## Background
A rental firm hires out tow tractors to car plants and warehouses, where they bring trailer trains of parts to the lines. Its customers want a driverless tractor that a standing driver can also take over. It is to run on hydrogen, because charging takes tractors off the floor. Rented units get knocked against racks, are driven by strangers and move from site to site. The maker is a plate-working and truck-conversion shop. It stocks plate in ten gauges from 1.9 to 25.4 mm, and its edge tumbler takes nothing over 300 mm long.

## Goals
- Tow a 3,000 kg train on level, dry concrete. Under a driver, also start it on a 4 % ramp.
- Reach 8 km/h under a driver and 1.4 m/s driverless.
- Driverless on the level, stop the full train within 2.5 m of detecting an obstacle.
- Tow for 3 hours at driverless speed on one fill, and refuel without taking anything out.
- Hood panels and sensor guards come off with hand tools. The power pack comes out in one piece.

## Constraints
- 100 tractors a year. Works cost up to 80,000 euros each, and no more than 150,000 euros of tooling in all.
- At most 2,100 mm long, 1,050 mm wide, 2,400 mm high and 1,250 kg.
- Outer turning radius at most 1,750 mm.
- Step height at most 190 mm; the driver weighs up to 1,200 N.
- The trailers' drawbars take a 25 mm pin about 210 mm above the floor. Their noses are up to 50 mm thick and weigh up to 50 kg.
- The filling nozzle is ISO 17268 H35, 350 bar.
- Driverless operation to ISO 3691-4, with safety functions at PL d.
- Indoors, 5 to 40 °C.

## Design

## What a 3 t train asks for
I take the tractor at 1,100 kg, so 4,100 kg move. With a rolling resistance of 2 %, level towing needs 4,100 × 9.81 × 0.02 = 800 N. Starting on a 4 % ramp needs three times that, 2,410 N. The coupling must also take braking, so I size it for 4,000 N.

## One wheel that pulls, steers and stops
Turning radius decides the layout. A steered pair of front wheels that stops at 45° would sweep the bumper's corner through about 2,100 mm on this 1,105 mm wheelbase. A single front wheel that steers ±90° turns the tractor about the middle of its rear axle, and the corner sweeps 1,560 mm. The price is a three-wheeled stance.

The 3 kW induction motor gives 9 N m at 3,300 rpm. Spur gears of 70:18 and a bought bevel set of 37:9 make 16:1. After about 10 % loss, 130 N m reach the 254 mm wheel: 130 / 0.127 = 1,020 N, at 9.9 km/h. Three times that torque, for a short time, gives 3,070 N.

A spring-applied 32 N m brake on the motor gives 32 × 16 / 0.127 = 4,000 N at the tyre. With an estimated 4,600 N on the wheel and friction of 0.8, the floor passes about 3,700 N. The brake also sets the worst spur tooth load: 32 / 0.018 = 1,780 N on 20 mm of module 2 tooth, about 145 MPa at the root, so these gears are case-hardened 16MnCr5.

Turning the standing wheel needs about 0.8 × 4,600 × 0.1 / 4 = 92 N m. The servo, its 50:1 head and a 100:18 ring gear give 200 N m rated, at 64°/s.

The whole unit hangs in a four-point slewing ring. Braking tilts it by 3,700 × 0.36 = 1,330 N m, which puts about 3,050 N on the worst of eight M8 screws. The ring's maker must confirm its tilting load. Two 30208 taper rollers carry the wheel shaft. The gear case is cast in ductile iron: it joins a bell, a bearing neck and an oil room, and one pattern is cheap at 100 a year.

## A small stack with a buffer
A stack alone would have to cover the ramp: 2,410 N at 1.6 m/s through 70 % efficiency is 5.5 kW. Level towing at that speed needs about 2.2 kW with auxiliaries. I therefore use a 2.6 kW stack and a lithium-ion battery that gives 11 kW briefly. A fill of 0.62 kg gives 0.62 × 33.3 × 0.45 = 9.3 kWh, or about 4 hours. It also makes 5.6 litres of water, which a 6 litre tank holds until the next fill. The hall stays above freezing, so nothing is heated.

The pack lies across the tractor and slides out to the right on acetal runners. Lifting it upward would mean removing the lid and the accessory rack first. Ramps lead it in, a stop sets its depth, and two M12 bolts lock it. The tank's relief and the stack's exhaust have separate outlets at the left end, and the bay's lid is vented at its highest point.

## Low step, stiff floor
The mat's top is 170 mm above the floor, which leaves little depth for a frame. Two 19 mm plate rails, 60 mm high, stand on a 25.4 mm floor plate and run forward through the bay. With the tractor's weight spread over the wheelbase and the driver in the middle, the rails alone see 1,820 N m / 22,700 mm³ = 80 MPa. S235 is enough.

## Where racks hit, and where tooling money goes
The chassis, fenders and bumper are cut and bent S235. Scanner trays and guards are S355. Blanks too long for the tumbler are brushed on both faces by hand, before bending.

The tooling budget rules out injection moulds for hood panels up to 855 mm high. Cheeks, nose cover and bay lid are vacuum-formed in 3 mm ABS, with draft for release. Only the four small desk and handlebar shells get injection moulds; grips and thumb levers are printed in PA12.

## Electronics behind the driver
A computer box on the hood would stand in the driver's view. It goes on a mast behind him, with lamps and stop buttons where people see them. This raises the centre of mass: I estimate that 0.31 g sideways lifts a rear wheel. The controller therefore allows full speed only up to 15° of steering, and 1.6 m/s from 45° on. That keeps steady cornering near 0.2 g. A hard stop in a curve tips it further and isn't in this estimate; it must be worked out from the weighed centre of mass, and tested, before release.

Two scanners stand at the tail corners and one behind the bumper's slot. Scanners, stops and encoders have two channels. The safety module alone feeds contactor, brake and torque-off inputs.

## Coupling by hand loop
A 25 mm pin of 42CrMo4 spans two jaws whose mid-planes are 85 mm apart. A central 4,000 N bends it by 85 N m, which is 55 MPa. A spring closes it with about 40 N, rising to 120 N at full lift. A cord brings the release up to the driver, and a switch reports the pin closed.

## Standing controls
The handlebar steers electrically, so no linkage has to pass the pack. The column slides 90 mm and the backrest 70 mm, each held by a clamping lever.

## Leads that twist and leads that part
The power leads are 50 mm². Motor leads hang in free loops from a clamp on the bulkhead, so about half a metre of each phase lead shares the steering's twist. The battery plug is drawn by hand through a hatch in the lid. Vents and rear lamps sit on fixed corner plates of the head box, so no lead crosses its door.

## Building and servicing
The chassis is welded first. Both bores of each rear axle are reamed in one pass from outside, and the side guards are welded on after that. The drive unit is built on the bench, lowered into the nose and held by six M12 screws. The pack is built and leak-tested apart; the mast is wired apart and shimmed on.

## Check against the brief
- **3,000 kg on the level:** met by calculation, 1,020 N against 800 N.
- **4 % ramp:** met by calculation, 3,070 N against 2,410 N, or 2,490 N with the driver's 122 kg.
- **Speed:** met, 9.9 km/h driven against 8, and 1.6 m/s driverless against 1.4.
- **Stopping:** 0.3 s × 1.6 + 1.6² / (2 × 0.9) = 1.9 m against 2.5 m; to be tested, since it rests on the tyre's grip.
- **3 hours:** about 4 calculated; to be tested.
- **Refuelling in place, H35:** met, the 350 bar tank's H35 receptacle stands in the bay's right window.
- **Size:** met, about 1,890 × 936 × 2,153 mm over scanner guards, bumper and antenna; 2,100 × 1,050 × 2,400 mm are allowed.
- **Mass:** met by estimate, 1,100 kg of 1,250 kg; to be weighed.
- **Turning radius:** met, 1,560 mm against 1,750 mm.
- **Step and driver:** met, 170 mm against 190 mm; 1,200 N is in the frame's load case. On a 300 mm width of the platform plate between the rails it gives 84,300 / 1,130 = 75 MPa; S235 yields at 235 MPa.
- **Drawbar:** met, 25 mm pin, 66 mm gap for 50 mm noses, centred at 212 mm. A 50 kg nose puts 490 × 66 / 4,110 = 8 MPa on the lower jaw.
- **Panels and guards:** met with hand tools, though the bumper's four bolts come out before a cheek does, and the accessory rack comes off before the bay's lid.
- **Pack in one piece:** met, 306 mm wide in a 312 mm window.
- **ISO 3691-4, PL d:** missed, since a broken gear leaves the tractor without a brake; the other safety functions are to be calculated to ISO 13849-1 and tested.
- **5 to 40 °C:** to be tested.
- **Works cost and tooling:** not costed. Formed hood panels, stock plate and printed grips serve them, but parts, moulds, forming tools and pattern must still be priced against 80,000 euros a tractor and 150,000 euros of tooling.

I see three weak spots and accept the last two. The only brake acts through the gears on one wheel, and a wet floor lengthens every stop. Before release, each rear wheel must get a spring-applied brake of its own, so that a broken gear still leaves brakes and all three tyres grip a wet floor. To stop the train within 2.5 m alone, these two must slow it at 1.6² / (2 × (2.5 − 0.3 × 1.6)) = 0.63 m/s². That takes 4,100 × 0.63 = 2,600 N, or 1,300 × 0.125 = about 160 N m at each wheel. The motor's brake is 64 mm long for 32 N m, and only 51 mm are free between wheel house and rear hub. If all three brakes closed at once on a dry floor, the train would push with (3,700 + 2,600) × 3,000 / 4,100 = 4,600 N. The brakes' type, their room in hub and wheel house, their safe supply and the order in which they close must therefore still be worked out. The wet stop must then be tested, and the train's push kept within the coupling's 4,000 N. The model doesn't have these rear brakes yet; it still has only the one on the motor. The tall mast costs cornering speed. The side guards and fenders are welded, so a badly bent one needs a welder.

design.py (build123d, millimetres) builds the pieces and their assembly, and ends with product, the parts list, where each made piece names the folder of its shop programs. Its other words: bodies: what moves as one, the first standing still; joins: how the copies of a body hold; joints: a tree, each at 0 in the pose drawn; stops: copies that meet at the end of a range; couples: gears, screws, belts and cables; rolls: how it runs on the floor; springs: their two ends; cables: drawn only; order: each copy with the way it comes from, and how far; show: about six seconds of the product at work; along: threaded on before the wire is fixed; slings: cloth or cord fast to two bodies; carries: the load of its use; yearly: how many are made in a year; spec: the ratings, loads, sizes and flows of such a product; drives: what moves each axis; tools: tool points with their payload; unit: two parts of one bought reducer or screw. Part 1 of 8:

FILE: design.py
"""Driverless stand-on tow tractor for 3 t, with a hydrogen fuel cell pack.

On the tractor's datum x points forward to the hood, y to the left, z up from the floor. Frame and body pieces are drawn on it;
round pieces and bought units stand on their own axis or mounting face. The assembly is parked with its hood toward +y.
"""
import functools
import math

from build123d import *


# Stock sheet and plate, and the inside radius that each is bent to
T2, T3, T5, T6, T8, T10, T13, T16, T19, T25 = 1.9, 3.04, 4.76, 6.35, 7.94, 9.53, 12.7, 15.88, 19.05, 25.4
BEND = {T2: 2.5, T3: 3.5, T5: 5.5, T6: 8, T8: 10, T13: 22}
EDGE_BREAK = 0.3  # metal blanks are brushed on both faces before bending, which breaks their cut edges by this much; drawn square
PITCH = {3: 0.5, 4: 0.7, 5: 0.8, 6: 1, 8: 1.25, 10: 1.5, 12: 1.75, 16: 2}  # ISO 261 coarse threads
CLEARANCE = {3: 3.4, 4: 4.5, 5: 5.5, 6: 6.6, 8: 9, 10: 11, 12: 13.5, 16: 17.5}  # ISO 273, medium
CORE = {3: 2.5, 4: 3.3, 5: 4.2, 6: 5, 8: 6.8, 10: 8.5, 12: 10.2, 16: 14}  # tap drills
BALL_FIT, CUP_FIT, BAND_FIT = 0.015, 0.04, 0.35  # interference of ball bearings, taper roller cups and tyre bands
BAND_STRETCH = 0.27  # a band is sold with its nominal bore, and is drawn stretched by its hub
GROMMET_HOLE, HARNESS_HOLE = 20, 38  # an M12 plug passes the one, a harness plug of 24 x 16 the other
HARNESS_PLUG, PLUG_NOSE, NOSE_DEEP = (24, 16, 24), [(-9, -5), (9, -5), (9, 2), (6, 5), (-9, 5)], 9  # wide, high, long; a cut corner keys its nose
M12_PLUG, M8_PLUG = (12, 15, 9, 45), (8, 10, 7, 31)  # round plugs to IEC 61076-2: thread, outside, thread's length, length
SOCKET_OUT, SOCKET_RISE, STUB_GAP = 10, 16, 1  # a socket stands out of its unit and above its foot; a round plug stops short of its unit
PANEL_NOTCH = (3.2, 2.1)  # wide and deep: keys a 22 mm switch, to IEC 60947-5-1
RIVET_NUTS = {4: (6, 9, 4.5), 5: (7, 10.5, 5.5), 6: (9, 12, 6.5)}  # hole, length as set, length of the thread
SIDES = (-1, 1)  # right, left
UP, DOWN, FORE, AFT, LEFT, RIGHT = (0, 0, 1), (0, 0, -1), (1, 0, 0), (-1, 0, 0), (0, 1, 0), (0, -1, 0)
CUT = Mode.SUBTRACT
PARKED = Rot(0, 0, 90)


def sin(degrees):
    return math.sin(math.radians(degrees))


def cos(degrees):
    return math.cos(math.radians(degrees))


def tan(degrees):
    return math.tan(math.radians(degrees))


def facing(point, way, x_way=None):
    """A place at that point whose z axis points that way."""
    return Plane(point, x_dir=x_way or (LEFT if abs(way[0]) > 0.999 else Vector(LEFT).cross(Vector(way)) if abs(way[1]) < 0.001 else Vector(way).cross(Vector(UP))), z_dir=way).location


def spots(place, points, z=0):
    """Places at (x, y) on the plane z of another place."""
    return [place * Pos(x, y, z) for x, y in points]


def ring(radius, count, start=0):
    return [(radius * cos(start + 360 * k / count), radius * sin(start + 360 * k / count)) for k in range(count)]


def oblong(u0, u1, v0, v1, radius=0):
    return [(u0, v0, radius), (u1, v0, radius), (u1, v1, radius), (u0, v1, radius)]


def both(half):
    """A symmetric outline from the corners of the half whose first coordinate is positive."""
    return [*half, *[(-c[0], *c[1:]) for c in reversed(half)]]


def across(half):
    """A symmetric outline from the corners of the half whose second coordinate is positive."""
    return [*half, *[(c[0], -c[1], *c[2:]) for c in reversed(half)]]


# Skeleton
HALF = 395  # half the body's width
REAR_X, WHEELBASE, TRACK = -30, 1105, 675
STEER_X = REAR_X + WHEELBASE
REAR_R, REAR_W, DRIVE_R, DRIVE_W = 125, 80, 127, 102

# Tail and platform
TAIL_X, TAIL_LOW, TAIL_SHOULDER, TAIL_TOP = -180, 36, 241, 780
TAIL_IN = TAIL_X + T13
TAIL_HOLES, FENDER_HOLE = [(117, 560), (117, 620), (94, 695), (146, 687)], (-70, 257)  # for accessories
FLOOR_Z, FLOOR_HALF, LIGHT_LEAD = 72, 335, (-120, 180)
FLOOR_TOP = FLOOR_Z + T25
HOUSE_Y = 234  # inner face of the wheel houses
FENDER_R, FENDER_SLOPE, FENDER_END_Z = 147, 62, 100
FENDER_TOP = REAR_R + FENDER_R
FENDER_KNEE = REAR_X + FENDER_R * tan(FENDER_SLOPE / 2)
FENDER = [(TAIL_IN, TAIL_SHOULDER), (-122, FENDER_TOP, 12), (FENDER_KNEE, FENDER_TOP, FENDER_R - T5), (FENDER_KNEE + (FENDER_TOP - FENDER_END_Z) / tan(FENDER_SLOPE), FENDER_END_Z)]
FENDER_TOE_X = 164
SKID_Y, SKID_X, SKID_Z, SKID_SLOTS_Z = 435, (-120, 88), (24, 146), (57, 112)
PLATFORM_Z, PLATFORM_X, PLATFORM_EDGE = 162, (10, 456), [(HALF, 78), (HALF, 148), (300, 162)]
PLATFORM_UNDER = PLATFORM_Z - T5
RAIL_Y, RAIL_START, RAIL_WINDOW = 150, 30, oblong(680, 760, 104, 144, 12)  # the two rails are the side members, from the rear wheels to the bulkhead
RIB_X, RIB_END = (200, 400), 384  # ribs carry the platform's edges
MAGNET_X, MAGNET_LEAD_Y = 300, -60
MAT = across([(14, 228, 6), (130, 228, 6), (130, 292, 6), (452, 292, 6)])
SWITCH_MAT_T, MAT_T, MAT_LEAD = 2, 6, (60, 90)

# Tail column: two folded halves that meet in a prow
PROW_X, PROW_HALF, COLUMN_KNEE_X, COLUMN_Y, COLUMN_FRONT, COLUMN_LIP = -275, 95, -128, 322, 5, 40
PROW_TOP, ARCH_Z, ROOF_SLOPE, COLUMN_LIP_TOP = 983, 708, 31.5, 804
CHEEK_ANGLE = math.degrees(math.atan2(COLUMN_Y - PROW_HALF, COLUMN_KNEE_X - PROW_X))
SLANT = Plane((PROW_X, -PROW_HALF, 0), x_dir=(cos(CHEEK_ANGLE), -sin(CHEEK_ANGLE), 0), z_dir=(-sin(CHEEK_ANGLE), -cos(CHEEK_ANGLE), 0))
SLANT_LENGTH = (COLUMN_KNEE_X - PROW_X) / cos(CHEEK_ANGLE)
ARCH_EDGE = (TAIL_X - PROW_X - T5 * sin(CHEEK_ANGLE)) / cos(CHEEK_ANGLE)
PANEL_HALF = PROW_HALF + ARCH_EDGE * sin(CHEEK_ANGLE) - T5 * cos(CHEEK_ANGLE)
ROOF = Plane((PROW_X + T5 + 2, 0, PROW_TOP - 3), x_dir=(cos(ROOF_SLOPE), 0, -sin(ROOF_SLOPE)), z_dir=(sin(ROOF_SLOPE), 0, cos(ROOF_SLOPE)))
PLUGS, PLUG_HOLE = [(-87, 674), (-41, 674)], 30
REFLECTOR_AT = SLANT.from_local_coords((112, 738))
REFLECTORS = [facing((REFLECTOR_AT.X, s * REFLECTOR_AT.Y, REFLECTOR_AT.Z), (SLANT.z_dir.X, s * SLANT.z_dir.Y, 0)) for s in (1, -1)]
CORD_X, CORD_D, GLAND_Z = -250, 4, 586
CORD_HOLE, CORD_STOP, CORD_STOP_Z = 20, (12, 16), 892  # drawn up through the roof and hooked into its slot, the stop holds the hitch open
CORD_LEAN, CORD_CLIPS, CORD_LOOP = 20, (38, 50), (185, 32)  # the clips close the hand loop; its length and half width
CORD_HEAD = Location((CORD_X, 0, PROW_TOP + 2), (0, CORD_LEAN, 0))
TAIL_DUCT_Y, UPLINK_Y = 60, -45
TRUNK_Y = -UPLINK_Y  # the harnesses pass the prow on both sides of the cord
PROW_HOLE = 46
MAST_BOLTS, PAD_X, PAD_Z = [(-95, 728), (-95, 785)], (-121, -69), (700, 813)

# Pack bay
BAY_X, BAY_TOP = (505, 954), 863
BAY_IN = HALF - T13
WALL_X, BULKHEAD_X, BAY_FLOOR_Z = 549, 880, PLATFORM_UNDER
FLOOR_END = WALL_X + T10 + 12
BULKHEAD_FACE = BULKHEAD_X + T10
WINDOW_X, WINDOW_Z = (563, 875), (176, 826)
BAY_SIDE = [(BAY_X[0], 80), (546, 78, 4), (554, 30, 14), (740, 22, 120), (850, 63, 120), (BAY_X[1], 64, 6), (BAY_X[1], BAY_TOP, 6), (BAY_X[0], BAY_TOP, 3)]
RUNNER_X, RUNNER_W, RUNNER_T = (610, 828), 50, 10
DUCT_Y, DUCT_Z, DUCT_D = 245, 127, 40  # cable way under the pack
STRAP_AT = (-250, 84)
PACK_LOCK, PACK_LOCK_HOLE, PACK_WASHER = (285, 440), 16, (13, 37, 3)  # the stop brings the pack's threads behind these wide holes
RAMP, RUNNER_HALF, PACK_GUIDE_HALF, PACK_GUIDE_H, PACK_STOP = 30, 371, 375, 50, (120, 30)  # ramps at the ends of runners and guide lead the pack in; lengths at half their thickness
ARM_FEET_X, ARM_FEET_Y, LEDGE_Z = (610, 720), 359, 878

# Nose
NOSE_Y, NOSE_Z, NOSE_KNEE, NOSE_FRONT_HALF = 338, (45, 290), 1222, 250
CHEEK_Y, CHEEK_RIM, FORMED_WALL = 392, 352, 3
HOOD_BOSS = CHEEK_Y - FORMED_WALL - NOSE_Y
COVER_FRONT, COVER_R, COVER_TOP, COVER_LOW, COVER_REAR = 1328, 700, 901, 222, 952
NOSE_FRONT = COVER_FRONT - FORMED_WALL - HOOD_BOSS
CHEEK_SCREWS, COVER_SCREW_X, COVER_SCREW_Z = [(1029, 841), (1037, 195)], 985, 274
LEDGE_Y, CARRIER_Z, NOSE_DUCT = 222, 381, (180, 110)
BUMPER_Y, BUMPER_BOLTS = 405, [(1161, 72), (1161, 144)]
BOSS_D, BUMPER_BOSS_D = 22, 28

# Hood and lid: vacuum-formed ABS
CHEEK = [(956, 62, 26), (1228, 40, 26), (1232, 232, 26), (1196, 268, 30), (1192, 450, 800), (1172, 655, 800), (1132, 800, 300), (1094, 897, 40), (956, 897, 26)]
CHEEK_EDGE_R, FORM_DRAFT, TRIM_PLAY = 16, 5, 0.1
UPPER_VENTS = [(1024, 1050 + 6 * k, 800 - 19 * k) for k in range(7)]  # from x, to x, z
LOWER_VENTS = [(1034, 1122, 326 - 19 * k) for k in range(4)]
VENT_W = 10
COVER_SIDE = [(1234, COVER_LOW), (1234, 450, 900), (1219, 650, 600), (1182, 795, 300), (1128, COVER_TOP, 45)]  # its line at the cheeks
COVER_AXIS, COVER_TILT, COVER_HALF, RACK_LEAD = COVER_FRONT - COVER_R, 15, CHEEK_RIM - FORMED_WALL - 1, (985, -260)
COVER_TRIM = Plane((COVER_REAR, 0, COVER_TOP), x_dir=LEFT, z_dir=(cos(COVER_TILT), 0, sin(COVER_TILT)))  # it leaves its tool along this plane's normal
COVER_LENGTH = -COVER_TRIM.to_local_coords(Vector(COVER_SIDE[0][0], 0, COVER_LOW)).Y
COVER_BAND = [(COVER_REAR + 4, COVER_TOP), (COVER_REAR + 4, 876), (1066, 876, 30), (1110, 790, 300), (1150, 650, 600), (1170, 450, 900), (1170, COVER_LOW)]  # inner edge, behind the cheek
LARGE_WASHER, CHEEK_WASHER = (6.4, 18, 1.6), (8.4, 16, 1.6)
HOOD_STOPS = [(1053, s * 286) for s in SIDES]
LID_X, LID_HALF, LID_TOP, LID_HUMP_Z = (532, 950), 392, 918, 944
LID_RIM = [(548, 150, 16), (730, 150, 30), (730, -150, 30), (548, -150, 16), (548, -334, 30), (932, -334, 30), (932, 334, 30), (548, 334, 30)]
LID_HUMP, HUMP_VENTS = oblong(815, 912, -100, 100, 30), [(872, y) for y in (-40, 0, 40)]  # leaking hydrogen leaves at the lid's highest point
LID_HATCH, HATCH_D = (770, -242), 130  # a hand reaches the battery plug here, well beside the desk

# Front bumper
BUMPER_X, BUMPER_Z, BUMPER_R, BUMPER_SLOT = (1104, 1500), (30, 218), 110, (138, 164)
FRONT_SCANNER = facing((1425, 0, 62), UP, FORE)
SHELF_HALF, SHELF_X = 70, 1295  # leaves room for the scanner's plugs
BUMPER_THREAD = (1378, 200)  # for the welding jig; a screw closes it afterwards

# Console
WING_X, WING_IN, WING_R, WING_Z, WING_SCREWS = 458, 200, 40, (70, 849), [(283, 712), (283, 128)]
STALK_X, STALK_DEEP, STALK_HALF, STALK_LOW = 477, 48, 89, 538
STALK_SCREWS, LEVER_Z, KNOBS = [(s * 64, 662) for s in SIDES], 836, [(s * 142, 832) for s in SIDES]
KNEE_HALF, KNEE_SLOT_Z = 190, 435
COLUMN_DROP, SLIDE_D, SLIDE_PLAY = 90, 12, 0.5  # the column stands at its highest
GUIDE_X, GUIDE_HALF, GUIDE_Z, GUIDE_SCREWS = (STALK_X + T5, STALK_X + T5 + T10), 78, (405, 858), [(s * 44, z) for s in SIDES for z in (548, 716)]
SLIDER_X, SLIDER_LOW = GUIDE_X[1] + SLIDE_PLAY, STALK_SCREWS[0][1] - 12
STRUT, STRUT_L, STRUT_TUBE = Pos(SLIDER_X + T19 / 2, 0, SLIDER_LOW), 220, 122  # the gas spring hangs from the slider, 5 short of full stretch
LEVER = facing((STALK_X, 0, LEVER_Z), AFT, DOWN)
KNEE = [(STALK_X + T5, 848), (STALK_X + T5, 345, 14), (WALL_X, 284), (WALL_X, PLATFORM_UNDER), (PLATFORM_X[1] + 1, PLATFORM_UNDER)]
WING_DUCT = (520, 420)
HELM_TILT = 12
HELM = Location((572, 0, 1076), (0, -HELM_TILT, 0))  # on the desk's top, on the handlebar's axis
HEAD_PLATE_W, HEAD_PLATE_U, HEAD_PLATE_WAY = -62, (-112, 62), oblong(-102, -72, 36, 76, 7)  # the console's harness passes this way
HEAD_PLATE_UNDER, HUB_AT = HEAD_PLATE_W - T13, (-80, -40)
GUSSET_Z, GUSSET_END, GUSSET_TIP = 974, 630, 6  # the column's flanges run out under the head plate
MOULD_WALL, MOULD_DRAFT = 3, 1
MOULD_R, SHUT_OFF = MOULD_WALL / 2, 5  # radius of inside corners; the lean of steel that shuts on steel
DESK_PLAN = [(-126, -106, 22), (-52, -163, 70), (120, -163, 300), (252, -156, 18), (252, 156, 18), (120, 163, 300), (-52, 163, 70), (-126, 106, 22)]  # on the helm's axes
DESK_HULL = [(-136, 98, -65), (-85, 110, -70), (-30, 119, -74), (50, 126, -71), (140, 128, -56), (262, 120, -24)]  # u, half width and height of the underside
DESK_KNEE, DESK_RAMP, DESK_BEVEL, DESK_SKIRT, DESK_EDGE_R = 122, 19, 34, 14, 9
DESK_POST_W, HELM_HOLE = -32, 94
DISPLAY = Pos(DESK_KNEE, 0, 0) * Rot(0, -DESK_RAMP, 0) * Pos(70, 0, 0)
DISPLAY_SIZE, DISPLAY_BODY, DISPLAY_SCREWS = (74, 170), (62, 132), [(26, s * 77) for s in SIDES]
DESK_STOP, DESK_KEY, DESK_HOLE = (-84, 92), (36, -120), 22
DESK_HORN = (DESK_KEY[0], -DESK_KEY[1])
DESK_BOSSES = [(u, s * 66) for u in (-30, 48) for s in SIDES]

# Handlebar, on the helm's axes: u forward, w along the shaft
PEDESTAL_GAP = 2
PEDESTAL = [(0, -86, 96, 60), (60, -77, 98, 50), (120, -72, 104, 43), (158, -74, 100, 41)]  # w, from u, to u, half width
HELM_HEAD = [(-90, 146, 16), (-56, 136, 30), (100, 112, 12), (128, 146, 16), (50, 204, 120), (-24, 224, 70), (-92, 198, 26)]
HELM_HEAD_HALF, GRIP_AT, GRIP_D, GRIP_END, GRIP_SEAT = 44, (-42, 172), 38, 199, 195
SEAM_U, SEAM_W, SEAM = -79, 108, (0.8, 0.6)  # seams round the back of the head and across the back of the pedestal; wide and deep
GUARD_TENON = (26, 20, 18)  # long, high, end
GUARD_D, GUARD_ROOT = 28, (86, 142)
BUTTERFLY = [(-52, -18, 8), (-20, -36, 20), (24, -30, 20), (34, 10, 20), (16, 42, 10), (-14, 26, 40)]
BUTTERFLY_Y, BUTTERFLY_SWING = (45, 80), 25
HELM_BOLTS, HELM_TIES, YOKE_SCREWS = [(27, 78), (10, 147)], [(22, 184), (-58, 40), (66, 40)], [(0, 76), (0, 102)]
YOKE = [(-15, 63, 3), (40, 63, 8), (28, 150, 10), (-58, 198, 15), (-58, 146, 20), (-15, 110, 20)]  # carries the grips' bar; the shells only cover it
BAR_D, BAR_END, HUB_D, HUB_FLAT, FLAT_W = 18, 190, 24, 11, 62
LINK_D, LINK_R, LINK_ANGLE, LINK_END, SWITCH_EARS = 8, 24, 60, 60, [(25 * cos(a), 25 * sin(a)) for a in (-90, -30)]  # a rod joins the butterflies
LINK_AT = (LINK_R * cos(LINK_ANGLE), LINK_R * sin(LINK_ANGLE))
TIE_SEAT, BOSS_CORES = 4, (41, 34, 41.5, 46, 41)
HELM_SWING, STOP_RADIUS, STOP_PIN_W, STOP_PIN_D, DOWEL_D, DOWEL_DEEP = 60, 30, 54, 12, 10, 20
STOP_ANGLE = HELM_SWING + math.degrees(math.asin((STOP_PIN_D + DOWEL_D) / 2 / STOP_RADIUS))
HELM_HOUSING = [(104, HEAD_PLATE_W, -54), (76, -54, 44)], [(42 - BALL_FIT, HEAD_PLATE_W, -8), (36, -8, 32), (42 - BALL_FIT, 32, 44)]  # seats for two 6004
HELM_SHAFT = [(20, -32, -21.3), (19, -21.3, -20), (20, -20, 44), (26, 44, 46), (36, 46, 116)]
SENSOR_D, SENSOR_H, SENSOR_SHAFT, SENSOR_FLAT, SET_SCREW_W, SENSOR_PLUG_W = 38, 28, 10, 4, -26.7, -44
SENSOR_PORT, SENSOR_SLOT = facing((0, -SENSOR_D / 2, SENSOR_PLUG_W), RIGHT), (14, 26)  # the housing's slot, wide and deep, goes over the locked plug

# Backrest
SEAT_POST, SEAT_WALL, SEAT_POST_Z = (40, 100), 4, (670, 1120)
SEAT_LIFT, SEAT_SCREWS = 70, [(s * 25, z) for s in SIDES for z in (915, 1010)]  # the backrest stands at its lowest
SEAT_SLIDER, SEAT_SLIDER_X = oblong(-38, 38, 900, 1025, 6), (TAIL_IN + SEAT_WALL, TAIL_IN + SEAT_WALL + T25)
SEAT_POST_FACE = TAIL_IN + SEAT_POST[0]
SHELL_X = SEAT_POST_FACE + SLIDE_PLAY
SEAT_LEVER, SEAT_LEVER_SWING = facing((TAIL_IN, 0, 1007), AFT) * Rot(0, 0, -18), 70
SEAT_SLOTS = [(y, z - SLIDE_D / 2, z + SEAT_LIFT + SLIDE_D / 2, SLIDE_D + 0.6) for y, z in SEAT_SCREWS]  # y, from z, to z, wide
LEVER_SLOT = (0, SEAT_LEVER.position.Z - 6, SEAT_LEVER.position.Z + SEAT_LIFT + 6, CLEARANCE[8])
SHELL_HALF, SHELL_WRAP, SHELL_WING, SHELL_Z = 58, 20, 127, (897, 1186)
SHELL_PLANE = Plane((SHELL_X, -SHELL_HALF, 0), x_dir=(sin(SHELL_WRAP), -cos(SHELL_WRAP), 0), z_dir=(-cos(SHELL_WRAP), -sin(SHELL_WRAP), 0))  # the right wing's back
SHELL_GRIP = [(22, 1114, 8), (104, 1108, 8), (102, 1130, 10), (22, 1160, 8)]
CUSHION = [(0, 893), (146, 897, 10), (146, 924, 8), (101, 948, 34), (91, 1020, 300), (77, 1088, 30), (58, 1102, 12), (0, 1105)]  # depth, z
CUSHION_HALF = 168

# Accessory rack
ARM_Y, RACK_SLOPE, RACK_SPAN, RACK_BAR_D = 370, 51.5, 215, 32
RACK = Location((882, 0, 1118), (0, -RACK_SLOPE, 0))
ARM = [(566, 880, 8), (604, 880, 5), (612, 886), (716, 886), (724, 880, 5), (756, 880, 5), (764, 890), (822, 898, 25), (842, 1010, 60), (866, 1056, 40), (1052, 1296, 10), (1018, 1320, 10), (745, 1000, 160), (564, 926, 22)]
ARM_EYE = [(708, 944, 3), (806, 938, 8), (800, 1004, 5)]
ARM_BOLTS = [(586, 896), (742, 896)]
CRADLE_Y, STALK_Y, SUPPLY_U = -260, -85, 130
BAR_COLLARS = [RACK * facing((0, y, 0), LEFT) for y in (-346, -111)]
UPPER_BAR = Pos((RACK * Pos(RACK_SPAN, 0, 0)).position)
PENDANT_FLAT, PENDANT_FLAT_L = RACK_BAR_D / 2 - 2, 46  # the pendant's arm sits on a flat of the upper bar
PENDANT_X, PENDANT_Z = UPPER_BAR.position.X + PENDANT_FLAT, UPPER_BAR.position.Z
PENDANT_ARM = [(PENDANT_X, 1268), (PENDANT_X, 1326, 11), (1012, 1486, 11), (836, 1462)]
PENDANT_SLOPE = math.degrees(math.atan2(24, 176))
PENDANT = Location((852, STALK_Y, 1462 + 16 * tan(PENDANT_SLOPE)), (0, -PENDANT_SLOPE, 0))

# Mast
POST_X, POST_Y, POST_Z, POST_WALL = (-352, -232), (372, 402), (705, 2147), 3
POST_SCREWS_Z, EAR_ANGLE, EAR_END, EAR_TOP = (748, 1136, 1718, 2108), 17, -22, 963
EAR_KNEE = POST_X[1] + 6
EAR = Plane((EAR_KNEE, -POST_Y[1] - T3, 0), x_dir=(cos(EAR_ANGLE), sin(EAR_ANGLE), 0), z_dir=(sin(EAR_ANGLE), -cos(EAR_ANGLE), 0))
EAR_LENGTH = (EAR_END - EAR_KNEE) / cos(EAR_ANGLE)
SOCKET, SOCKET_SCREWS = EAR.location * Pos(36, 849, 0), [(0, -25), (0, 25), (-20, 0), (20, 0)]
SOCKETS = [facing((SOCKET.position.X, s * SOCKET.position.Y, SOCKET.position.Z), (EAR.z_dir.X, s * EAR.z_dir.Y, 0)) for s in (1, -1)]
PAD_Y = COLUMN_Y + T16
FOOT_Y, FOOT_TOP = PAD_Y + T3 + T8, 1029  # a shim fills the gap between pad and foot
FOOT_THREADS = [(-336, 727), (-259, 727), (-336, 1003), (-259, 946)]  # the welding jig holds the feet by these; screws close them afterwards
BEAM_X, BEAM_Z, BEAM_WALL = (-348, -288), (785, 915), 4
BEAM_MID, BEAM_HALF = sum(BEAM_Z) / 2, POST_Y[0] - T8
HATCH_Y, HATCH_Z = (238, 356), (803, 893)
RAIL_SIZE, HARNESS_X, HARNESS_Z = (30, 40), -318, 1790
POST_DUCTS = [facing((HARNESS_X, -POST_Y[0], z), LEFT) for z in (BEAM_MID, HARNESS_Z)]
SERVICE_Y = 320
BEAM_DUCTS = [facing((BEAM_X[1], y, BEAM_MID), FORE) for y in (-SERVICE_Y, UPLINK_Y, SERVICE_Y)]
TRUNK_DUCT = facing((BEAM_X[1], TRUNK_Y, BEAM_MID), FORE)
SPOT = facing((-292, -POST_Y[0], 1535), LEFT)
SPOT_AIM = 25  # its lens looks down and this far aft, past the crossbeam, at the floor behind the hitch

# Head box
HEAD_FRONT, HEAD_Z, HEAD_R, SILL = -112, (1696, 2135), 30, (15, 20)
HEAD_GAP, HEAD_SCREWS = 2, [(-275, 1750), (-275, 2090)]  # shims fill the gap between box and posts
HEAD_OUT = POST_Y[0] - HEAD_GAP
HEAD_IN = HEAD_OUT - T3
ANTENNA, ANTENNA_D = Pos(-178, -328, HEAD_Z[1]), 64
HEAD_SKIN = [(POST_X[0] + RAIL_SIZE[0] + 2, HEAD_Z[1]), (HEAD_FRONT, HEAD_Z[1], HEAD_R), (HEAD_FRONT, HEAD_Z[0]), (POST_X[0] + SILL[0], HEAD_Z[0])]
HEAD_FLOOR_X, HEAD_FLOOR_HALF, HEAD_FLOOR_LAP = (-335, -118), 335, 24
DOOR_X, DOOR_HALF, DOOR_Z, HINGE_Z, HINGE_HALF = POST_X[0], 365, (1718, 2106), 1717, 345
HEAD_REAR, DOOR_GAP = POST_X[0] + 4, 2
DOOR_FLANGE, DOOR_RELIEF = 20, (6, 56)  # the right flange is cut back where the harness leaves the post; deep and long
CORNER_X, CORNER = HEAD_REAR - T3, [(211, DOOR_Z[1]), (211, 1998, 2), (308, 1998, 2), (308, 1978, 2), (HEAD_OUT, 1978), (HEAD_OUT, DOOR_Z[1])]  # vents and lamps stay on the box; the door is notched round them
VENTS, VENT_SIZE, VENT_HOLE = [facing((CORNER_X, s * 262, 2046), AFT) for s in SIDES], 88, 64
LAMP_SIZE, LAMP_SEAT = (36, 110), 7
DOOR_LAMPS = [facing((CORNER_X, s * 334, 2038), AFT) for s in SIDES]
SIDE_LAMPS = [facing((-138, s * HEAD_OUT, 2033), (0, s, 0)) for s in SIDES]
HEAD_STOPS, STOP_HOLE = [facing((-142, s * HEAD_OUT, 1742), (0, s, 0)) for s in SIDES], 22.5
LOCK, LOCK_D, LOCK_FLAT, LOCK_L, LOCK_CAM = facing((DOOR_X, 0, 2024), AFT, UP), 19, 16, 30, 40
HINGE, DOOR_SWING = facing((DOOR_X - 2.8, 0, HINGE_Z), RIGHT), 90
STAY_Y, STAY_Z, STAY_LOW, STAY_W, STAY_T, STAY_LUG_X = 348, 1900, 1748, 16, 1.2, DOOR_X + T3 + T6
GEAR_PLATE_X, GEAR_PLATE_Z = -156, (1795, 2095)
LAMP_DUCTS = [facing((GEAR_PLATE_X, s * 335, SIDE_LAMPS[0].position.Z), AFT) for s in SIDES]
BOARD, BOARD_SIZE, BOARD_HOLES, BOARD_LIFT = facing((GEAR_PLATE_X - 8, 20, 1850), AFT), (100, 70), [(x, y) for x in (-45, 45) for y in (-30, 30)], 8
BOARD_PLUGS = {name: (x, 20) for name, x in (("right", -35), ("left", -25), ("spot", -15), ("right fan", -5), ("left fan", 5), ("inputs", 20), ("supply", 35))}
HEAD_BRACKETS = [Location((sum(POST_X) / 2, s * POST_Y[0], HEAD_Z[0]), (0, 0, 90 + 90 * s)) for s in SIDES]

# Corner scanners
SCANNER_Z, SCANNER_AT, SCANNER_LOOK = 92, (-298, 392), 45
SCANNERS = [facing((SCANNER_AT[0], s * SCANNER_AT[1], SCANNER_Z), UP, (-cos(SCANNER_LOOK), s * sin(SCANNER_LOOK), 0)) for s in SIDES]
SCANNER_FEET, SCANNER_LEAD_Y, SCANNER_LEAD_Z = [(0, -25), (0, 25)], 205, 195
SCANNER_PORTS = [facing((-52, s * 12, 24), AFT) for s in SIDES]
SCANNER_DUCTS = [facing((TAIL_X, s * SCANNER_LEAD_Y, SCANNER_LEAD_Z), AFT) for s in SIDES]
TRAY = [(TAIL_X - BEND[T5] - T5, -280), (-385, -368), (-338, -432), (-252, -446), (TAIL_X - BEND[T5] - T5, -392)]
VISOR_Z = 250
VISOR = [(TAIL_X - BEND[T5] - T5, -300), (-288, -304), (-382, -374), (-334, -458), (-238, -448), (TAIL_X - BEND[T5] - T5, -388)]

# Hitch
HITCH_X, HITCH_HALF, HITCH_BACK_Z = -262, 58, (138, 440)
HITCH_FACE = TAIL_X - T16
HITCH_LOAD = 4000  # newtons: above the drive's peak pull of 3,070 and the 3,700 that the braked tyre passes
LOWER_JAW_Z, UPPER_JAW_Z, JAW_HOLE = 160, 245, 25.6
JAW = across([(HITCH_FACE, 34), (HITCH_X - 36, 34, 33)])
PIN_LIFT, COLLAR_Z, COLLAR_D = 84, UPPER_JAW_Z + T19, 38
COLLAR_TOP = COLLAR_Z + 22
HITCH_PIN = [(25, LOWER_JAW_Z - 2, COLLAR_Z), (COLLAR_D, COLLAR_Z, COLLAR_TOP), (22, COLLAR_TOP, HITCH_BACK_Z[1] - PIN_LIFT), (18, HITCH_BACK_Z[1] - PIN_LIFT, 520)]
PIN_TOP = HITCH_PIN[-1][2]
SPRING_OD, SPRING_WIRE, SPRING_FREE, SPRING_COILS = 32, 2.5, 195, 16
SPRING_FITTED = HITCH_BACK_Z[1] - COLLAR_TOP
BLOCK_Y, BLOCK_SIZE, BLOCK_Z = 93, (120, 62, 84), 200
GUARD_X, GUARD_Y, GUARD_Z = -328, (-166, 204), (245, 528)
GUARD_SEAT, GUARD_ENDS = TAIL_X - T3, (GUARD_Y[0] - 36, GUARD_Y[1] + 28)
HANDLE_ROOT, HANDLE_FRONT, HANDLE_TAPER = 14, 36, 38  # its root is narrow, and rises clear of the switch's lead
EYE_TOP, EYE_CLIPS = PIN_TOP + T5 + 36, (10, 22)
GLAND_D, BLOCK_HOLES = 20, [(0, -25), (0, 25)]
SWITCH_LENGTH, SWITCH_GAP, LUG_Y = 70, 2, -32  # the proximity switches reach 4; their thread sets the gap
PIN_SWITCH = facing((HITCH_X, -COLLAR_D / 2 - SWITCH_GAP, COLLAR_Z + 12), RIGHT)  # sees the collar only when the pin is right down
STOP_BLOCKS = [facing((TAIL_X, s * BLOCK_Y, BLOCK_Z), AFT) for s in SIDES]
JUNCTION = facing((TAIL_IN, 0, 588), FORE)

# Floor lights
LIGHT_SIZE = (44, 16, 14)
TAIL_LIGHTS = [facing((TAIL_IN, s * 250, 48), FORE) for s in SIDES]  # inboard of the tyres
FENDER_LIGHTS = [facing((112, s * (HALF - T10), 48), (0, -s, 0)) for s in SIDES]
BUMPER_LIGHTS = [facing((1320, s * (BUMPER_Y - T6), 42), (0, -s, 0)) for s in SIDES]

# Rear wheels
AXLE_D, BAND_D = 25, 170
REAR_BEARING = (AXLE_D, 52, 15)  # 6205-2RS: bore, outside, width
REAR_WHEELS = [facing((REAR_X, s * TRACK / 2, REAR_R), (0, s, 0), FORE) for s in SIDES]  # z points outward
REAR_HUB = [(BAND_D + BAND_FIT, -REAR_W / 2, REAR_W / 2)], [(52 - BALL_FIT, -REAR_W / 2, -22), (45, -22, 22), (52 - BALL_FIT, 22, REAR_W / 2)]  # seats for two 6205
HOUSE_W, SIDE_W = HOUSE_Y - TRACK / 2, HALF - TRACK / 2
REAR_AXLE, AXLE_LEAD = [(54, HOUSE_W - 8, HOUSE_W), (AXLE_D - 0.04, HOUSE_W, SIDE_W + 3)], 2  # both its bores are reamed in one pass from outside, in the welded chassis, before the side guard goes on
AXLE_FLATS, AXLE_PULLER = 28, (12, 16)  # the flats clear the wheel house's seam; a slide hammer in this thread draws a tight axle
AXLE_SHIM = (25, 35, 2)  # chosen at assembly to suit the welded wheel house
AXLE_SPACERS = {"inner": (HOUSE_W + T13 + 0.2, -37), "outer": (37, SIDE_W - T10 - 0.2 - AXLE_SHIM[2])}
MIDDLE_SPACER = [(32, -22, -4), (44, -4, 4), (32, 4, 22)], [(AXLE_D + 0.4, -22, 22)]  # its collar keeps it in line for the axle

# Drive unit. Its z axis is the steering axis
BACKLASH = 0.12
UNIT = Pos(STEER_X, 0, 0)
AXLE = facing((0, 0, DRIVE_R), LEFT, FORE)  # z runs along the wheel shaft, toward the gear case
WHEEL = UNIT * AXLE
SPUR_MODULE, MOTOR_TEETH, WHEEL_TEETH, BEVEL_RATIO = 2, 18, 70, 37 / 9
LAY_Y = SPUR_MODULE * (MOTOR_TEETH + WHEEL_TEETH) / 2
LAY = UNIT * Pos(0, LAY_Y, 0) * Rot(0, 0, -90 + 180 / WHEEL_TEETH)
ROTOR = UNIT * Rot(0, 0, 90)
DRIVE_BAND_D, WHEEL_BOLTS = 165.1, ring(45, 5, 90)  # 10 x 4 x 6.5 inch press-on band
DRIVE_HUB = [(DRIVE_BAND_D + BAND_FIT, -DRIVE_W / 2, DRIVE_W / 2)], [(144, -DRIVE_W / 2, -30), (50.05, -30, -16), (144, -16, DRIVE_W / 2)]
WHEEL_SHAFT = [(50, -29, -16), (118, -16, 0), (50, 0, 19.75), (40.01, 19.75, 143.5)]
CROWN_KEY_SEAT = (12, 45, 15)  # wide, long, floor
CUP_1, CUP_2, SEAL_W, CROWN_W = 18, 145.75, 8, (78, 126)  # backs of the two 30208 cups; the crown wheel's hub
CUP_SEAT, CUP_MOUTH, SEAL_D, SEAL_LIP = 80 - CUP_FIT, 40, 68, 58  # the seal goes in from the inside, against a lip
BORE_LEAD = 2  # length of the 30 degree lead-ins of the case's bores
CROWN_SHIM, CUP_SHIM, PINION_SHIM = (40, 50, 1), (70, 79.8, 0.5), (20, 28, 0.5)  # chosen at assembly for backlash, bearing preload and tooth contact
PINION_SPACER = (20.2, 26, 214, 259.25 - PINION_SHIM[2])  # with its shim it sets the preload; the nut clamps cones, spacer and gear solid
LAY_KEY, LAY_KEY_Z = 32, 293
CASE_FACE, CASE_TOP, CASE_R, CASE_WALL, CASE_FLOOR = 134, 327, 88, 14, 281
CASE_BELL = [(0, 0), (50, 0), (53, 56, 10), (92, 100, 20)]
CASE_BELL_ROOM = [(SEAL_LIP / 2, 21), (37, 22), (37, 38), (42, 40), (43, 58, 10), (73.5, 100, 10)]
SLEEVE_SEAT, SLEEVE_D, SLEEVE_LOW, CASE_SPIGOT = 278, 56, 202, 152
CASE_BORES = [(SEAL_D, SEAL_W, CUP_1), (CUP_SEAT, CUP_1, CUP_MOUTH), (CASE_SPIGOT, 124, CASE_FACE)]  # for seal, cup and cover
SLEEVE = [(SLEEVE_D - 0.02, SLEEVE_LOW, SLEEVE_SEAT), (86, SLEEVE_SEAT, SLEEVE_SEAT + 6)], [(47 - CUP_FIT, SLEEVE_LOW, 215.25), (41, 215.25, 258), (47 - CUP_FIT, 258, SLEEVE_SEAT + 6)]  # seats for two 30204
COVER_IN, GLAND_W = 125.5, (128, 131.2)  # the O-ring is squeezed 23 %, and fills three quarters of its groove
CASE_COVER = ([(CASE_SPIGOT - 0.05, COVER_IN, GLAND_W[0]), (CASE_SPIGOT - 3.7, *GLAND_W), (CASE_SPIGOT - 0.05, GLAND_W[1], CASE_FACE), (184, CASE_FACE, 144), (100, 144, 166)],
              [(CUP_SEAT, COVER_IN, CUP_2 + CUP_SHIM[2]), (68, CUP_2 + CUP_SHIM[2], 159)])
LAY_GEAR = [(32, 273.25, 292), (SPUR_MODULE * (WHEEL_TEETH + 2), 292, 312)], [(20, 273.25, 312)]
MOTOR_PINION = [(SPUR_MODULE * (MOTOR_TEETH + 2), 290, 316)], [(16, 290, 316)]
OIL_PLUG = (0, 62)
NECK_LOW, NECK_CORE_LOW = 170, 160  # the pinion's neck runs down into the bell, outside as well as inside
SEALING_RING, RING_SCREWS = (8.2, 14, 1), ring(134, 8, 22.5)  # the second and third of these screws stand in the gear chamber
PORT_SEAT_Y, PORT_SEAT_LOW, PORT_SEAT_DEEP, PORT_SEAT_R = (10, 86), 291, 1.5, 10  # filler plug and breather seal on a milled flat
PORT_SEAT_X = PORT_SEAT_DEEP - CASE_R
FILLER, BREATHER = [facing((PORT_SEAT_X, y, z), AFT) for y, z in ((30, 301), (66, 316))]  # the oil stands 4 up the spur gears
TURNTABLE_TOP, TURNTABLE_R = CASE_TOP + T16, 143
LOBE_SCREWS, LOBE_EAR_D = [(s * 35, 161) for s in SIDES], 22  # an ear of the turntable's lobe surrounds each of these countersinks
CASE_SCREWS = [(0, -81), (-57.3, -57.3), (57.3, -57.3), (-81, 0), (81, 0), *LOBE_SCREWS]
CASE_DOWELS, CASE_DOWEL = [(0, LAY_Y + 81), *ring(81, 1, 202.5)], (6, 24)  # the first fixes the spur gears' centres, the second clocks the turntable
DOWEL_SLOT = (8, 6.05)  # the turntable takes the second in a slot that points at the first; long and wide
DOWEL_LINE = Pos(*CASE_DOWELS[1], CASE_TOP) * Rot(0, 0, math.degrees(math.atan2(CASE_DOWELS[0][1] - CASE_DOWELS[1][1], CASE_DOWELS[0][0] - CASE_DOWELS[1][0])))
RING_SPIGOT, RING_GROOVE, RING_GROOVE_DEEP = 200, (230, 250), 3  # the slewing ring is centred in the carrier's bore and in the turntable's groove
MOTOR_D, MOTOR_FLANGE, MOTOR_TOP, MOTOR_SPIGOT = 150, 186, 610, 80
BRAKE_H, SPEED_ENCODER_H = 64, 26
GLANDS_X, GLANDS_TOP, PHASES, TERMINAL_TOP = 96, MOTOR_TOP + 22, (-30, 0, 30), MOTOR_TOP - 8  # glands on the terminal box grip the motor's leads
RING_MODULE, RING_TEETH, PINION_TEETH = 3, 100, 18
MESH = RING_MODULE * (RING_TEETH + PINION_TEETH) / 2
CARRIER_TOP, STEER_SPIGOT = CARRIER_Z + T19, 62
STEER_MOTOR, STEER_ENCODER = [UNIT * Rot(0, 0, 360 * tooth / RING_TEETH) * Pos(MESH, 0, CARRIER_TOP) for tooth in (-25, -38)]
PINION_TURN = Rot(0, 0, 180 + 180 / PINION_TEETH)
SERVO_BOX, SERVO_FEEDBACK_Z = 52, CARRIER_TOP + 238  # the steering motor's terminal box faces its inverter; its resolver's lead leaves the end cap
STEER_PINION = [(RING_MODULE * (PINION_TEETH + 2), -52, -26)], [(20, -52, -26)]
CENTRE_R = 166  # the edge of the turntable's lobe passes under the switch when the wheel points straight ahead
CENTRE_SWITCH = UNIT * Rot(0, 0, -math.degrees(math.acos(CENTRE_R / (2 * LAY_Y)))) * Pos(0, CENTRE_R, TURNTABLE_TOP + SWITCH_GAP)

# Fuel cell pack: its right face is seen through the bay's window
PACK_X, PACK_HALF, PACK_TOP = (566, BULKHEAD_X - T8), 385, 792
PACK_Z = BAY_FLOOR_Z + T13 + RUNNER_T
PACK_MID, PACK_IN, PACK_DECK = sum(PACK_X) / 2, (PACK_X[0] + T13, PACK_X[1] - T13), PACK_Z + T25
PACK_FACE = -PACK_HALF - T3
FACE_SCREWS = [(600, 197), (PACK_MID, 197), (838, 197), (590, 473), (848, 473), (590, 652), (779, 652), (637, 725), (754, 725)]
GRILLE_X, GRILLE_Z = (624, 814), 746
COUPLER_X, COUPLER_Z, COUPLERS = (790, 870), (562, 737), [(826, 700), (830, 622)]
COUPLER_Y, COUPLER_GUARD, COUPLER_HOLE, COUPLER_STEMS = PACK_FACE - T6, 62, 34, (32, 19)  # the plate's front flange reaches past the filling nose
COUPLER_SEATS = [facing((x, COUPLER_Y, z), RIGHT, FORE) for x, z in COUPLERS]
HOSE_Z = 768  # hoses and the relief tube run under the lid
EXHAUST, RELIEF = [facing((x, PACK_HALF, HOSE_Z), LEFT, FORE) for x in (800, 838)]  # both open into free air, in the left window
BUTTON_AT = (703, 631)
TANK_D, TANK_Y, TANK_Z, SADDLE_Y = 246, (-305, 366), 340, (-170, 220)
LINER_T, LINER_SQUEEZE = 5, 0.5  # the clamps squeeze the rubber liners this much on the empty tank; the liners take up its swelling as it fills
LINER_D = TANK_D + 2 * (LINER_T - LINER_SQUEEZE)
TANK_SCREW_INSET = 7  # from the pack's walls
SHELF_Z, SHELF_LEDGES, LEDGES_X = 490, (-335, 275), (PACK_IN[0] + T16 / 2, PACK_IN[1] - T16 / 2)
SHELF_TOP = SHELF_Z + T6
STACK_PORTS = {"coolant out": (-55, 92), "air out": (-28, 92), "coolant in": (28, 92), "air in": (55, 92), "hydrogen": (28, -92)}
COLLECTOR_V, COLLECTOR_H, TANK_HEAD = 76.5, 212, 52
BLOWER_OUTLET, PUMP_OUTLET = (-40, 30, 130), (-26, 20, 110)  # on the rims of their volutes
RADIATOR_CAP = (40, 8)  # on the header tank, the highest point of the coolant loop
LIFT_HOLES, LIFT_HOLE_D = [(s * 230, 738) for s in SIDES], 32  # four crane hooks go in here, well above the centre of mass
PULL_AT = (716, 338)  # an M12 eye bolt screws in here, and draws the pack out onto a roller stand

# Bought units on two ears: place, length (ears lie beyond it), width, height, screw
PANEL_X, PANEL_Z, PANEL_HALF_Y = BULKHEAD_FACE + T10, (480, 784), 315
PLUG_Y, PLUG_Z, PLUG_POLES, PLUG_END = -225, 824, {"minus": -18, "pilot": 0, "plus": 18}, 120  # the battery plug's poles, and how far it reaches from the bulkhead
LEAD_WAY = oblong(PLUG_Y - 33, PLUG_Y + 33, PLUG_Z - 14, PLUG_Z + 14, 10)  # the truck's leads pass here; the socket covers it, and keeps the bay's air from the contactor

LID_WAY = oblong(692, 782, -200, -15, 15)  # the pack's leads pass here; the drawn plug is laid in it, on the battery, and leaves with the pack
CLAMP_X, CLAMP_Z = 967, 806
MOTOR_LEADS = {"speed": (138, 5), "brake": (147, 5), "sensor": (156, 5), "U": (175, 12), "V": (205, 12), "W": (235, 12)}  # y and diameter in the cable clamp
PHASE_RISE = 130  # the phases' leads arch high over their glands, which leaves them slack at full lock
LID_VENTS = [-350 + 26 * k for k in range(6)]
EAR_REACH, EAR_T = 8, 3
UNITS = {
    # cooling air comes in over water tank and battery, passes converter and stack, and leaves through the radiator at the left end
    "Water tank": (facing((694, -284, SHELF_TOP), UP, FORE), 196, 136, 288, "ISO4762 M6x10"),
    "Buffer battery": (facing((PACK_MID, -112, SHELF_TOP), UP, FORE), 240, 200, 235, "ISO4762 M6x10"),
    "Pack converter": (facing((815, 75, SHELF_TOP), UP, LEFT), 140, 76, 235, "ISO4762 M6x10"),
    "Fuel cell stack": (facing((677, 135, SHELF_TOP), UP, FORE), 144, 260, 200, "ISO4762 M6x10"),
    "Air blower": (facing((814, 223, SHELF_TOP), UP, LEFT), 90, 88, 170, "ISO4762 M6x10"),
    "Coolant pump": (facing((826, 328, SHELF_TOP), UP, LEFT), 52, 56, 110, "ISO4762 M6x10"),
    "Radiator": (facing((688, 340, SHELF_TOP), UP, AFT), 180, 64, 285, "ISO4762 M6x10"),
    "Battery socket": (facing((BULKHEAD_X, PLUG_Y, PLUG_Z), AFT, RIGHT), 84, 44, 68, "ISO4762 M6x12"),
    "Traction inverter": (facing((PANEL_X, 175, 705), FORE), 200, 150, 50, "ISO4762 M6x12"),
    "Steering inverter": (facing((PANEL_X, -205, 560), FORE), 130, 90, 42, "ISO4762 M6x12"),
    "Truck controller": (facing((PANEL_X, 217, 560), FORE), 150, 100, 38, "ISO4762 M6x12"),
    "Main contactor": (facing((PANEL_X, 2, 740), FORE), 56, 56, 52, "ISO4762 M6x12"),
    "Main fuse": (facing((PANEL_X, -115, 740), FORE), 64, 34, 26, "ISO4762 M6x12"),
    "Steering fuse": (facing((PANEL_X, -70, 640), FORE), 50, 24, 22, "ISO4762 M6x12"),
    "Control fuse": (facing((PANEL_X, -62, 570), FORE), 50, 24, 22, "ISO4762 M6x12"),
    "Minus terminal": (facing((PANEL_X, -243, 725), FORE), 64, 34, 26, "ISO4762 M6x12"),
    "Safety module": (facing((PANEL_X, -22, 514), FORE), 124, 56, 38, "ISO4762 M6x12"),
    "Horn": (facing((PANEL_X, -225, 660), FORE), 64, 64, 40, "ISO4762 M6x12"),
    "Cable clamp": (facing((BULKHEAD_FACE, 188, CLAMP_Z), FORE), 124, 24, 96, "ISO4762 M6x12"),
    "Magnet sensor": (facing((MAGNET_X, 0, FLOOR_Z), DOWN, LEFT), 400, 50, 28, "ISO4762 M6x16"),
    "Network switch": (facing((TAIL_IN, -105, 360), FORE), 110, 70, 40, "ISO4762 M5x12"),
    "Navigation computer": (facing((GEAR_PLATE_X, 170, 1965), AFT), 220, 140, 70, "ISO7380 M5x16"),
    "Safety controller": (facing((GEAR_PLATE_X, -150, 1985), AFT), 180, 100, 90, "ISO7380 M5x16"),
    "Radio": (facing((GEAR_PLATE_X, -170, 1840), AFT, RIGHT), 110, 70, 35, "ISO7380 M5x16"),
    "Isolated converter": (facing((GEAR_PLATE_X, 220, 1840), AFT, RIGHT), 120, 70, 45, "ISO7380 M5x16"),
    "Console hub": (HELM * Pos(*HUB_AT, HEAD_PLATE_W) * Rot(0, 0, 180), 26, 56, 26, "ISO7380 M4x8"),
    "Terminal supply": (RACK * Pos(SUPPLY_U, CRADLE_Y, RACK_BAR_D / 2) * Rot(180, 0, -90), 100, 50, 44, "ISO7380 M4x8"),
}
PANEL_UNITS = ("Traction inverter", "Steering inverter", "Truck controller", "Main contactor", "Main fuse", "Steering fuse", "Control fuse", "Minus terminal", "Safety module", "Horn")
HEAD_UNITS = ("Navigation computer", "Safety controller", "Radio", "Isolated converter")
BATTERY_STUDS, STEERING_STUDS = [(-2, 77), (34, 77)], {name: (u, 25) for name, u in (("minus", -48), ("plus", -22), ("U", 10), ("V", 28), ("W", 46))}
# Sockets for harness plugs, along a unit's edge. Each has 60 or more free before it, for plug, stroke and bend
UNIT_SOCKETS = {"Traction inverter": (-86, -60), "Steering inverter": (-28, 0, 28), "Truck controller": (-56, -28, 0, 28, 56), "Main contactor": (0,), "Navigation computer": (-70, -30, 10, 50),
                "Safety controller": (-60, -20, 20, 60), "Radio": (0,), "Isolated converter": (-25, 25), "Console hub": (0,), "Terminal supply": (0,)}
SWITCH_PORTS = [facing((u, s * UNITS["Network switch"][2] / 2, 20), (0, s, 0)) for u, s in ((-39, -1), (-13, -1), (13, -1), (39, -1), (0, 1))]
M12_SEATS = [place * port * Pos(0, 0, STUB_GAP) for place, ports in (*[(scanner, SCANNER_PORTS) for scanner in (*SCANNERS, FRONT_SCANNER)], (UNITS["Network switch"][0], SWITCH_PORTS)) for port in ports]

# Catalogue units
# Taper roller bearings: bore, outside, width, cone width, cup width, corner, roller, rollers, raceway angle, roller lean, apex, apex to roller
BEARING_30208 = (40, 80, 19.75, 18, 16, 1.5, 9.4, 17, 13.856, 11.992, -131.026, 144.387)
BEARING_30204 = (20, 47, 15.25, 14, 12, 1, 6.3, 14, 13.134, 11.067, -77.809, 87.262)
STOP_D, STOP_COLLAR, STOP_COLLAR_H, STOP_HEAD, STOP_HEAD_H, STOP_RISE, STOP_NECK, STOP_DEEP = 22, 29.5, 11, 40, 19, 39, 13, 47
STOP_NUT, STOP_NUT_H, STOP_PANEL = 29, 6, 2
CIRCLIP_T, CIRCLIP_LUG, CIRCLIP_BACK, CIRCLIP_HOLE, CIRCLIP_GROOVE, CIRCLIP_GAP = 1.2, 4, 2.6, 2, 19, 3.6
STANDING = (Align.CENTER, Align.CENTER, Align.MIN)


def at_x(x, points, way):
    return [facing((x, y, z), way) for y, z in points]


def at_y(y, points, inward=False):
    """Seats on both sides of the tractor."""
    return [facing((x, s * y, z), (0, -s if inward else s, 0)) for s in SIDES for x, z in points]


def at_z(z, points):
    return [Pos(x, y, z) for x, y in points]


def mirrored(points):
    return [(s * y, z) for s in SIDES for y, z in points]


def from_below(place, points, z):
    return [seat * Rot(180, 0, 0) for seat in spots(place, points, z)]


def socket_face(name, u):
    """A socket's face on its unit; z points the way that the plug is drawn."""
    return Pos(u, -UNITS[name][2] / 2 - SOCKET_OUT, SOCKET_RISE) * Rot(90, 0, 0)


PLUG_SEATS = [(name, UNITS[name][0] * socket_face(name, u)) for name, sockets in UNIT_SOCKETS.items() for u in sockets]
BUTTERFLY_PLACE = HELM * Pos(GRIP_AT[0], 0, GRIP_AT[1])
CRADLE = RACK * Pos(0, CRADLE_Y, RACK_BAR_D / 2 + T5)
STOPS = HEAD_STOPS + at_z(COVER_TOP, HOOD_STOPS)

# Every screwed joint: its screw, and the seats of the heads (z points out of the work).
# The screws of wheels, drive unit, hitch, mast, tank clamps and handlebar, and all that clamp plastic, go in with thread locker
LIGHT_EARS = [(s * (LIGHT_SIZE[0] / 2 + 6), 0) for s in SIDES]
LAMP_SCREWS = [(0, s * 42) for s in SIDES]
FIXINGS = {
    "axle keepers": ("ISO4762 M6x20", [seat for wheel in REAR_WHEELS for seat in from_below(wheel, [(-19.5, 0), (19.5, 0)], HOUSE_W - 8)]),
    "platform": ("ISO10642 M6x16", at_z(PLATFORM_Z, [(x, s * RAIL_Y) for x in (RAIL_START + 40, PLATFORM_X[1] - 40) for s in SIDES])),
    "column front": ("ISO7380 M6x16", at_x(COLUMN_FRONT + T3, mirrored([(294, 320), (294, 760)]), FORE)),
    "runners": ("ISO10642 M6x20", at_z(PACK_Z, [(x, y) for x in RUNNER_X for y in (-230, 230)])),
    "reflectors": ("ISO7380 M4x10", [seat for place in REFLECTORS for seat in spots(place, [(-39, 0), (39, 0)], 4)]),
    "antistatic strap": ("ISO7380 M8x12", at_x(BULKHEAD_X - 3.5, [STRAP_AT], AFT)),
    "junction box": ("ISO7380 M8x25", at_x(TAIL_X, mirrored([(163, 588)]), AFT)),
    "hitch": ("ISO4762 M12x30", at_x(HITCH_FACE, mirrored([(44, 212), (44, 400)]), AFT)),
    "pin guide": ("ISO4762 M8x25", at_z(HITCH_BACK_Z[1] + T13, [(TAIL_X - T16 / 2 - 1, s * 30) for s in SIDES])),
    "stop blocks": ("ISO4762 M10x120", [seat for place in STOP_BLOCKS for seat in spots(place, BLOCK_HOLES, BLOCK_SIZE[0] - 15)]),
    "hitch guard": ("ISO7380 M8x16", at_x(GUARD_SEAT - T3, [(y, z) for y in (GUARD_Y[0] - 20, GUARD_Y[1] + 15) for z in (272, 499)], AFT)),
    "scanner trays": ("ISO7380 M8x16", at_x(TAIL_X - T5, mirrored([(308, 148), (366, 148)]), AFT)),
    "scanner guards": ("ISO7380 M8x16", at_x(TAIL_X - T5, mirrored([(324, 194), (364, 194)]), AFT)),
    "corner scanners": ("ISO4762 M5x12", [seat for place in SCANNERS for seat in from_below(place, SCANNER_FEET, -T5)]),
    "front scanner": ("ISO4762 M5x12", from_below(FRONT_SCANNER, SCANNER_FEET, -T5)),
    "tail lights": ("ISO7380 M4x8", [seat for place in TAIL_LIGHTS for seat in spots(place, LIGHT_EARS, 3)]),
    "fender lights": ("ISO7380 M4x8", [seat for place in FENDER_LIGHTS for seat in spots(place, LIGHT_EARS, 3)]),
    "bumper lights": ("ISO7380 M4x8", [seat for place in BUMPER_LIGHTS for seat in spots(place, LIGHT_EARS, 3)]),
    "bumper": ("ISO4017 M12x30", at_y(BUMPER_Y, BUMPER_BOLTS)),
    "bumper threads": ("ISO7380 M5x10", at_y(BUMPER_Y, [BUMPER_THREAD])),
    "cheeks": ("ISO7380 M8x20", at_y(CHEEK_Y + CHEEK_WASHER[2], CHEEK_SCREWS)),
    "cover top": ("ISO7380 M6x16", at_z(COVER_TOP + LARGE_WASHER[2], [(COVER_SCREW_X, s * (NOSE_Y - T13 / 2)) for s in SIDES])),
    "cover front": ("ISO7380 M8x20", at_x(COVER_FRONT + CHEEK_WASHER[2], [(0, COVER_SCREW_Z)], FORE)),
    "wings": ("ISO7380 M8x20", at_x(WING_X, mirrored(WING_SCREWS), AFT)),
    "knee panel": ("ISO7380 M6x12", at_x(WALL_X - T3, mirrored([(150, 215)]), AFT)),
    "column guide": ("ISO10642 M8x20", at_x(GUIDE_X[0], GUIDE_SCREWS, AFT)),
    "steering column": ("ISO7380 M8x25", at_x(STALK_X, STALK_SCREWS, AFT)),
    "helm housing": ("ISO4762 M6x16", spots(HELM, ring(45, 4, 45), -54)),
    "steering sensor": ("ISO4762 M4x20", from_below(HELM, [(0, -13), (0, 13)], HEAD_PLATE_UNDER)),
    "desk": ("ISO4762 M5x50", from_below(HELM, DESK_BOSSES, HEAD_PLATE_UNDER)),
    "display": ("ISO7380 M4x10", from_below(HELM * DISPLAY, DISPLAY_SCREWS, -MOULD_WALL)),
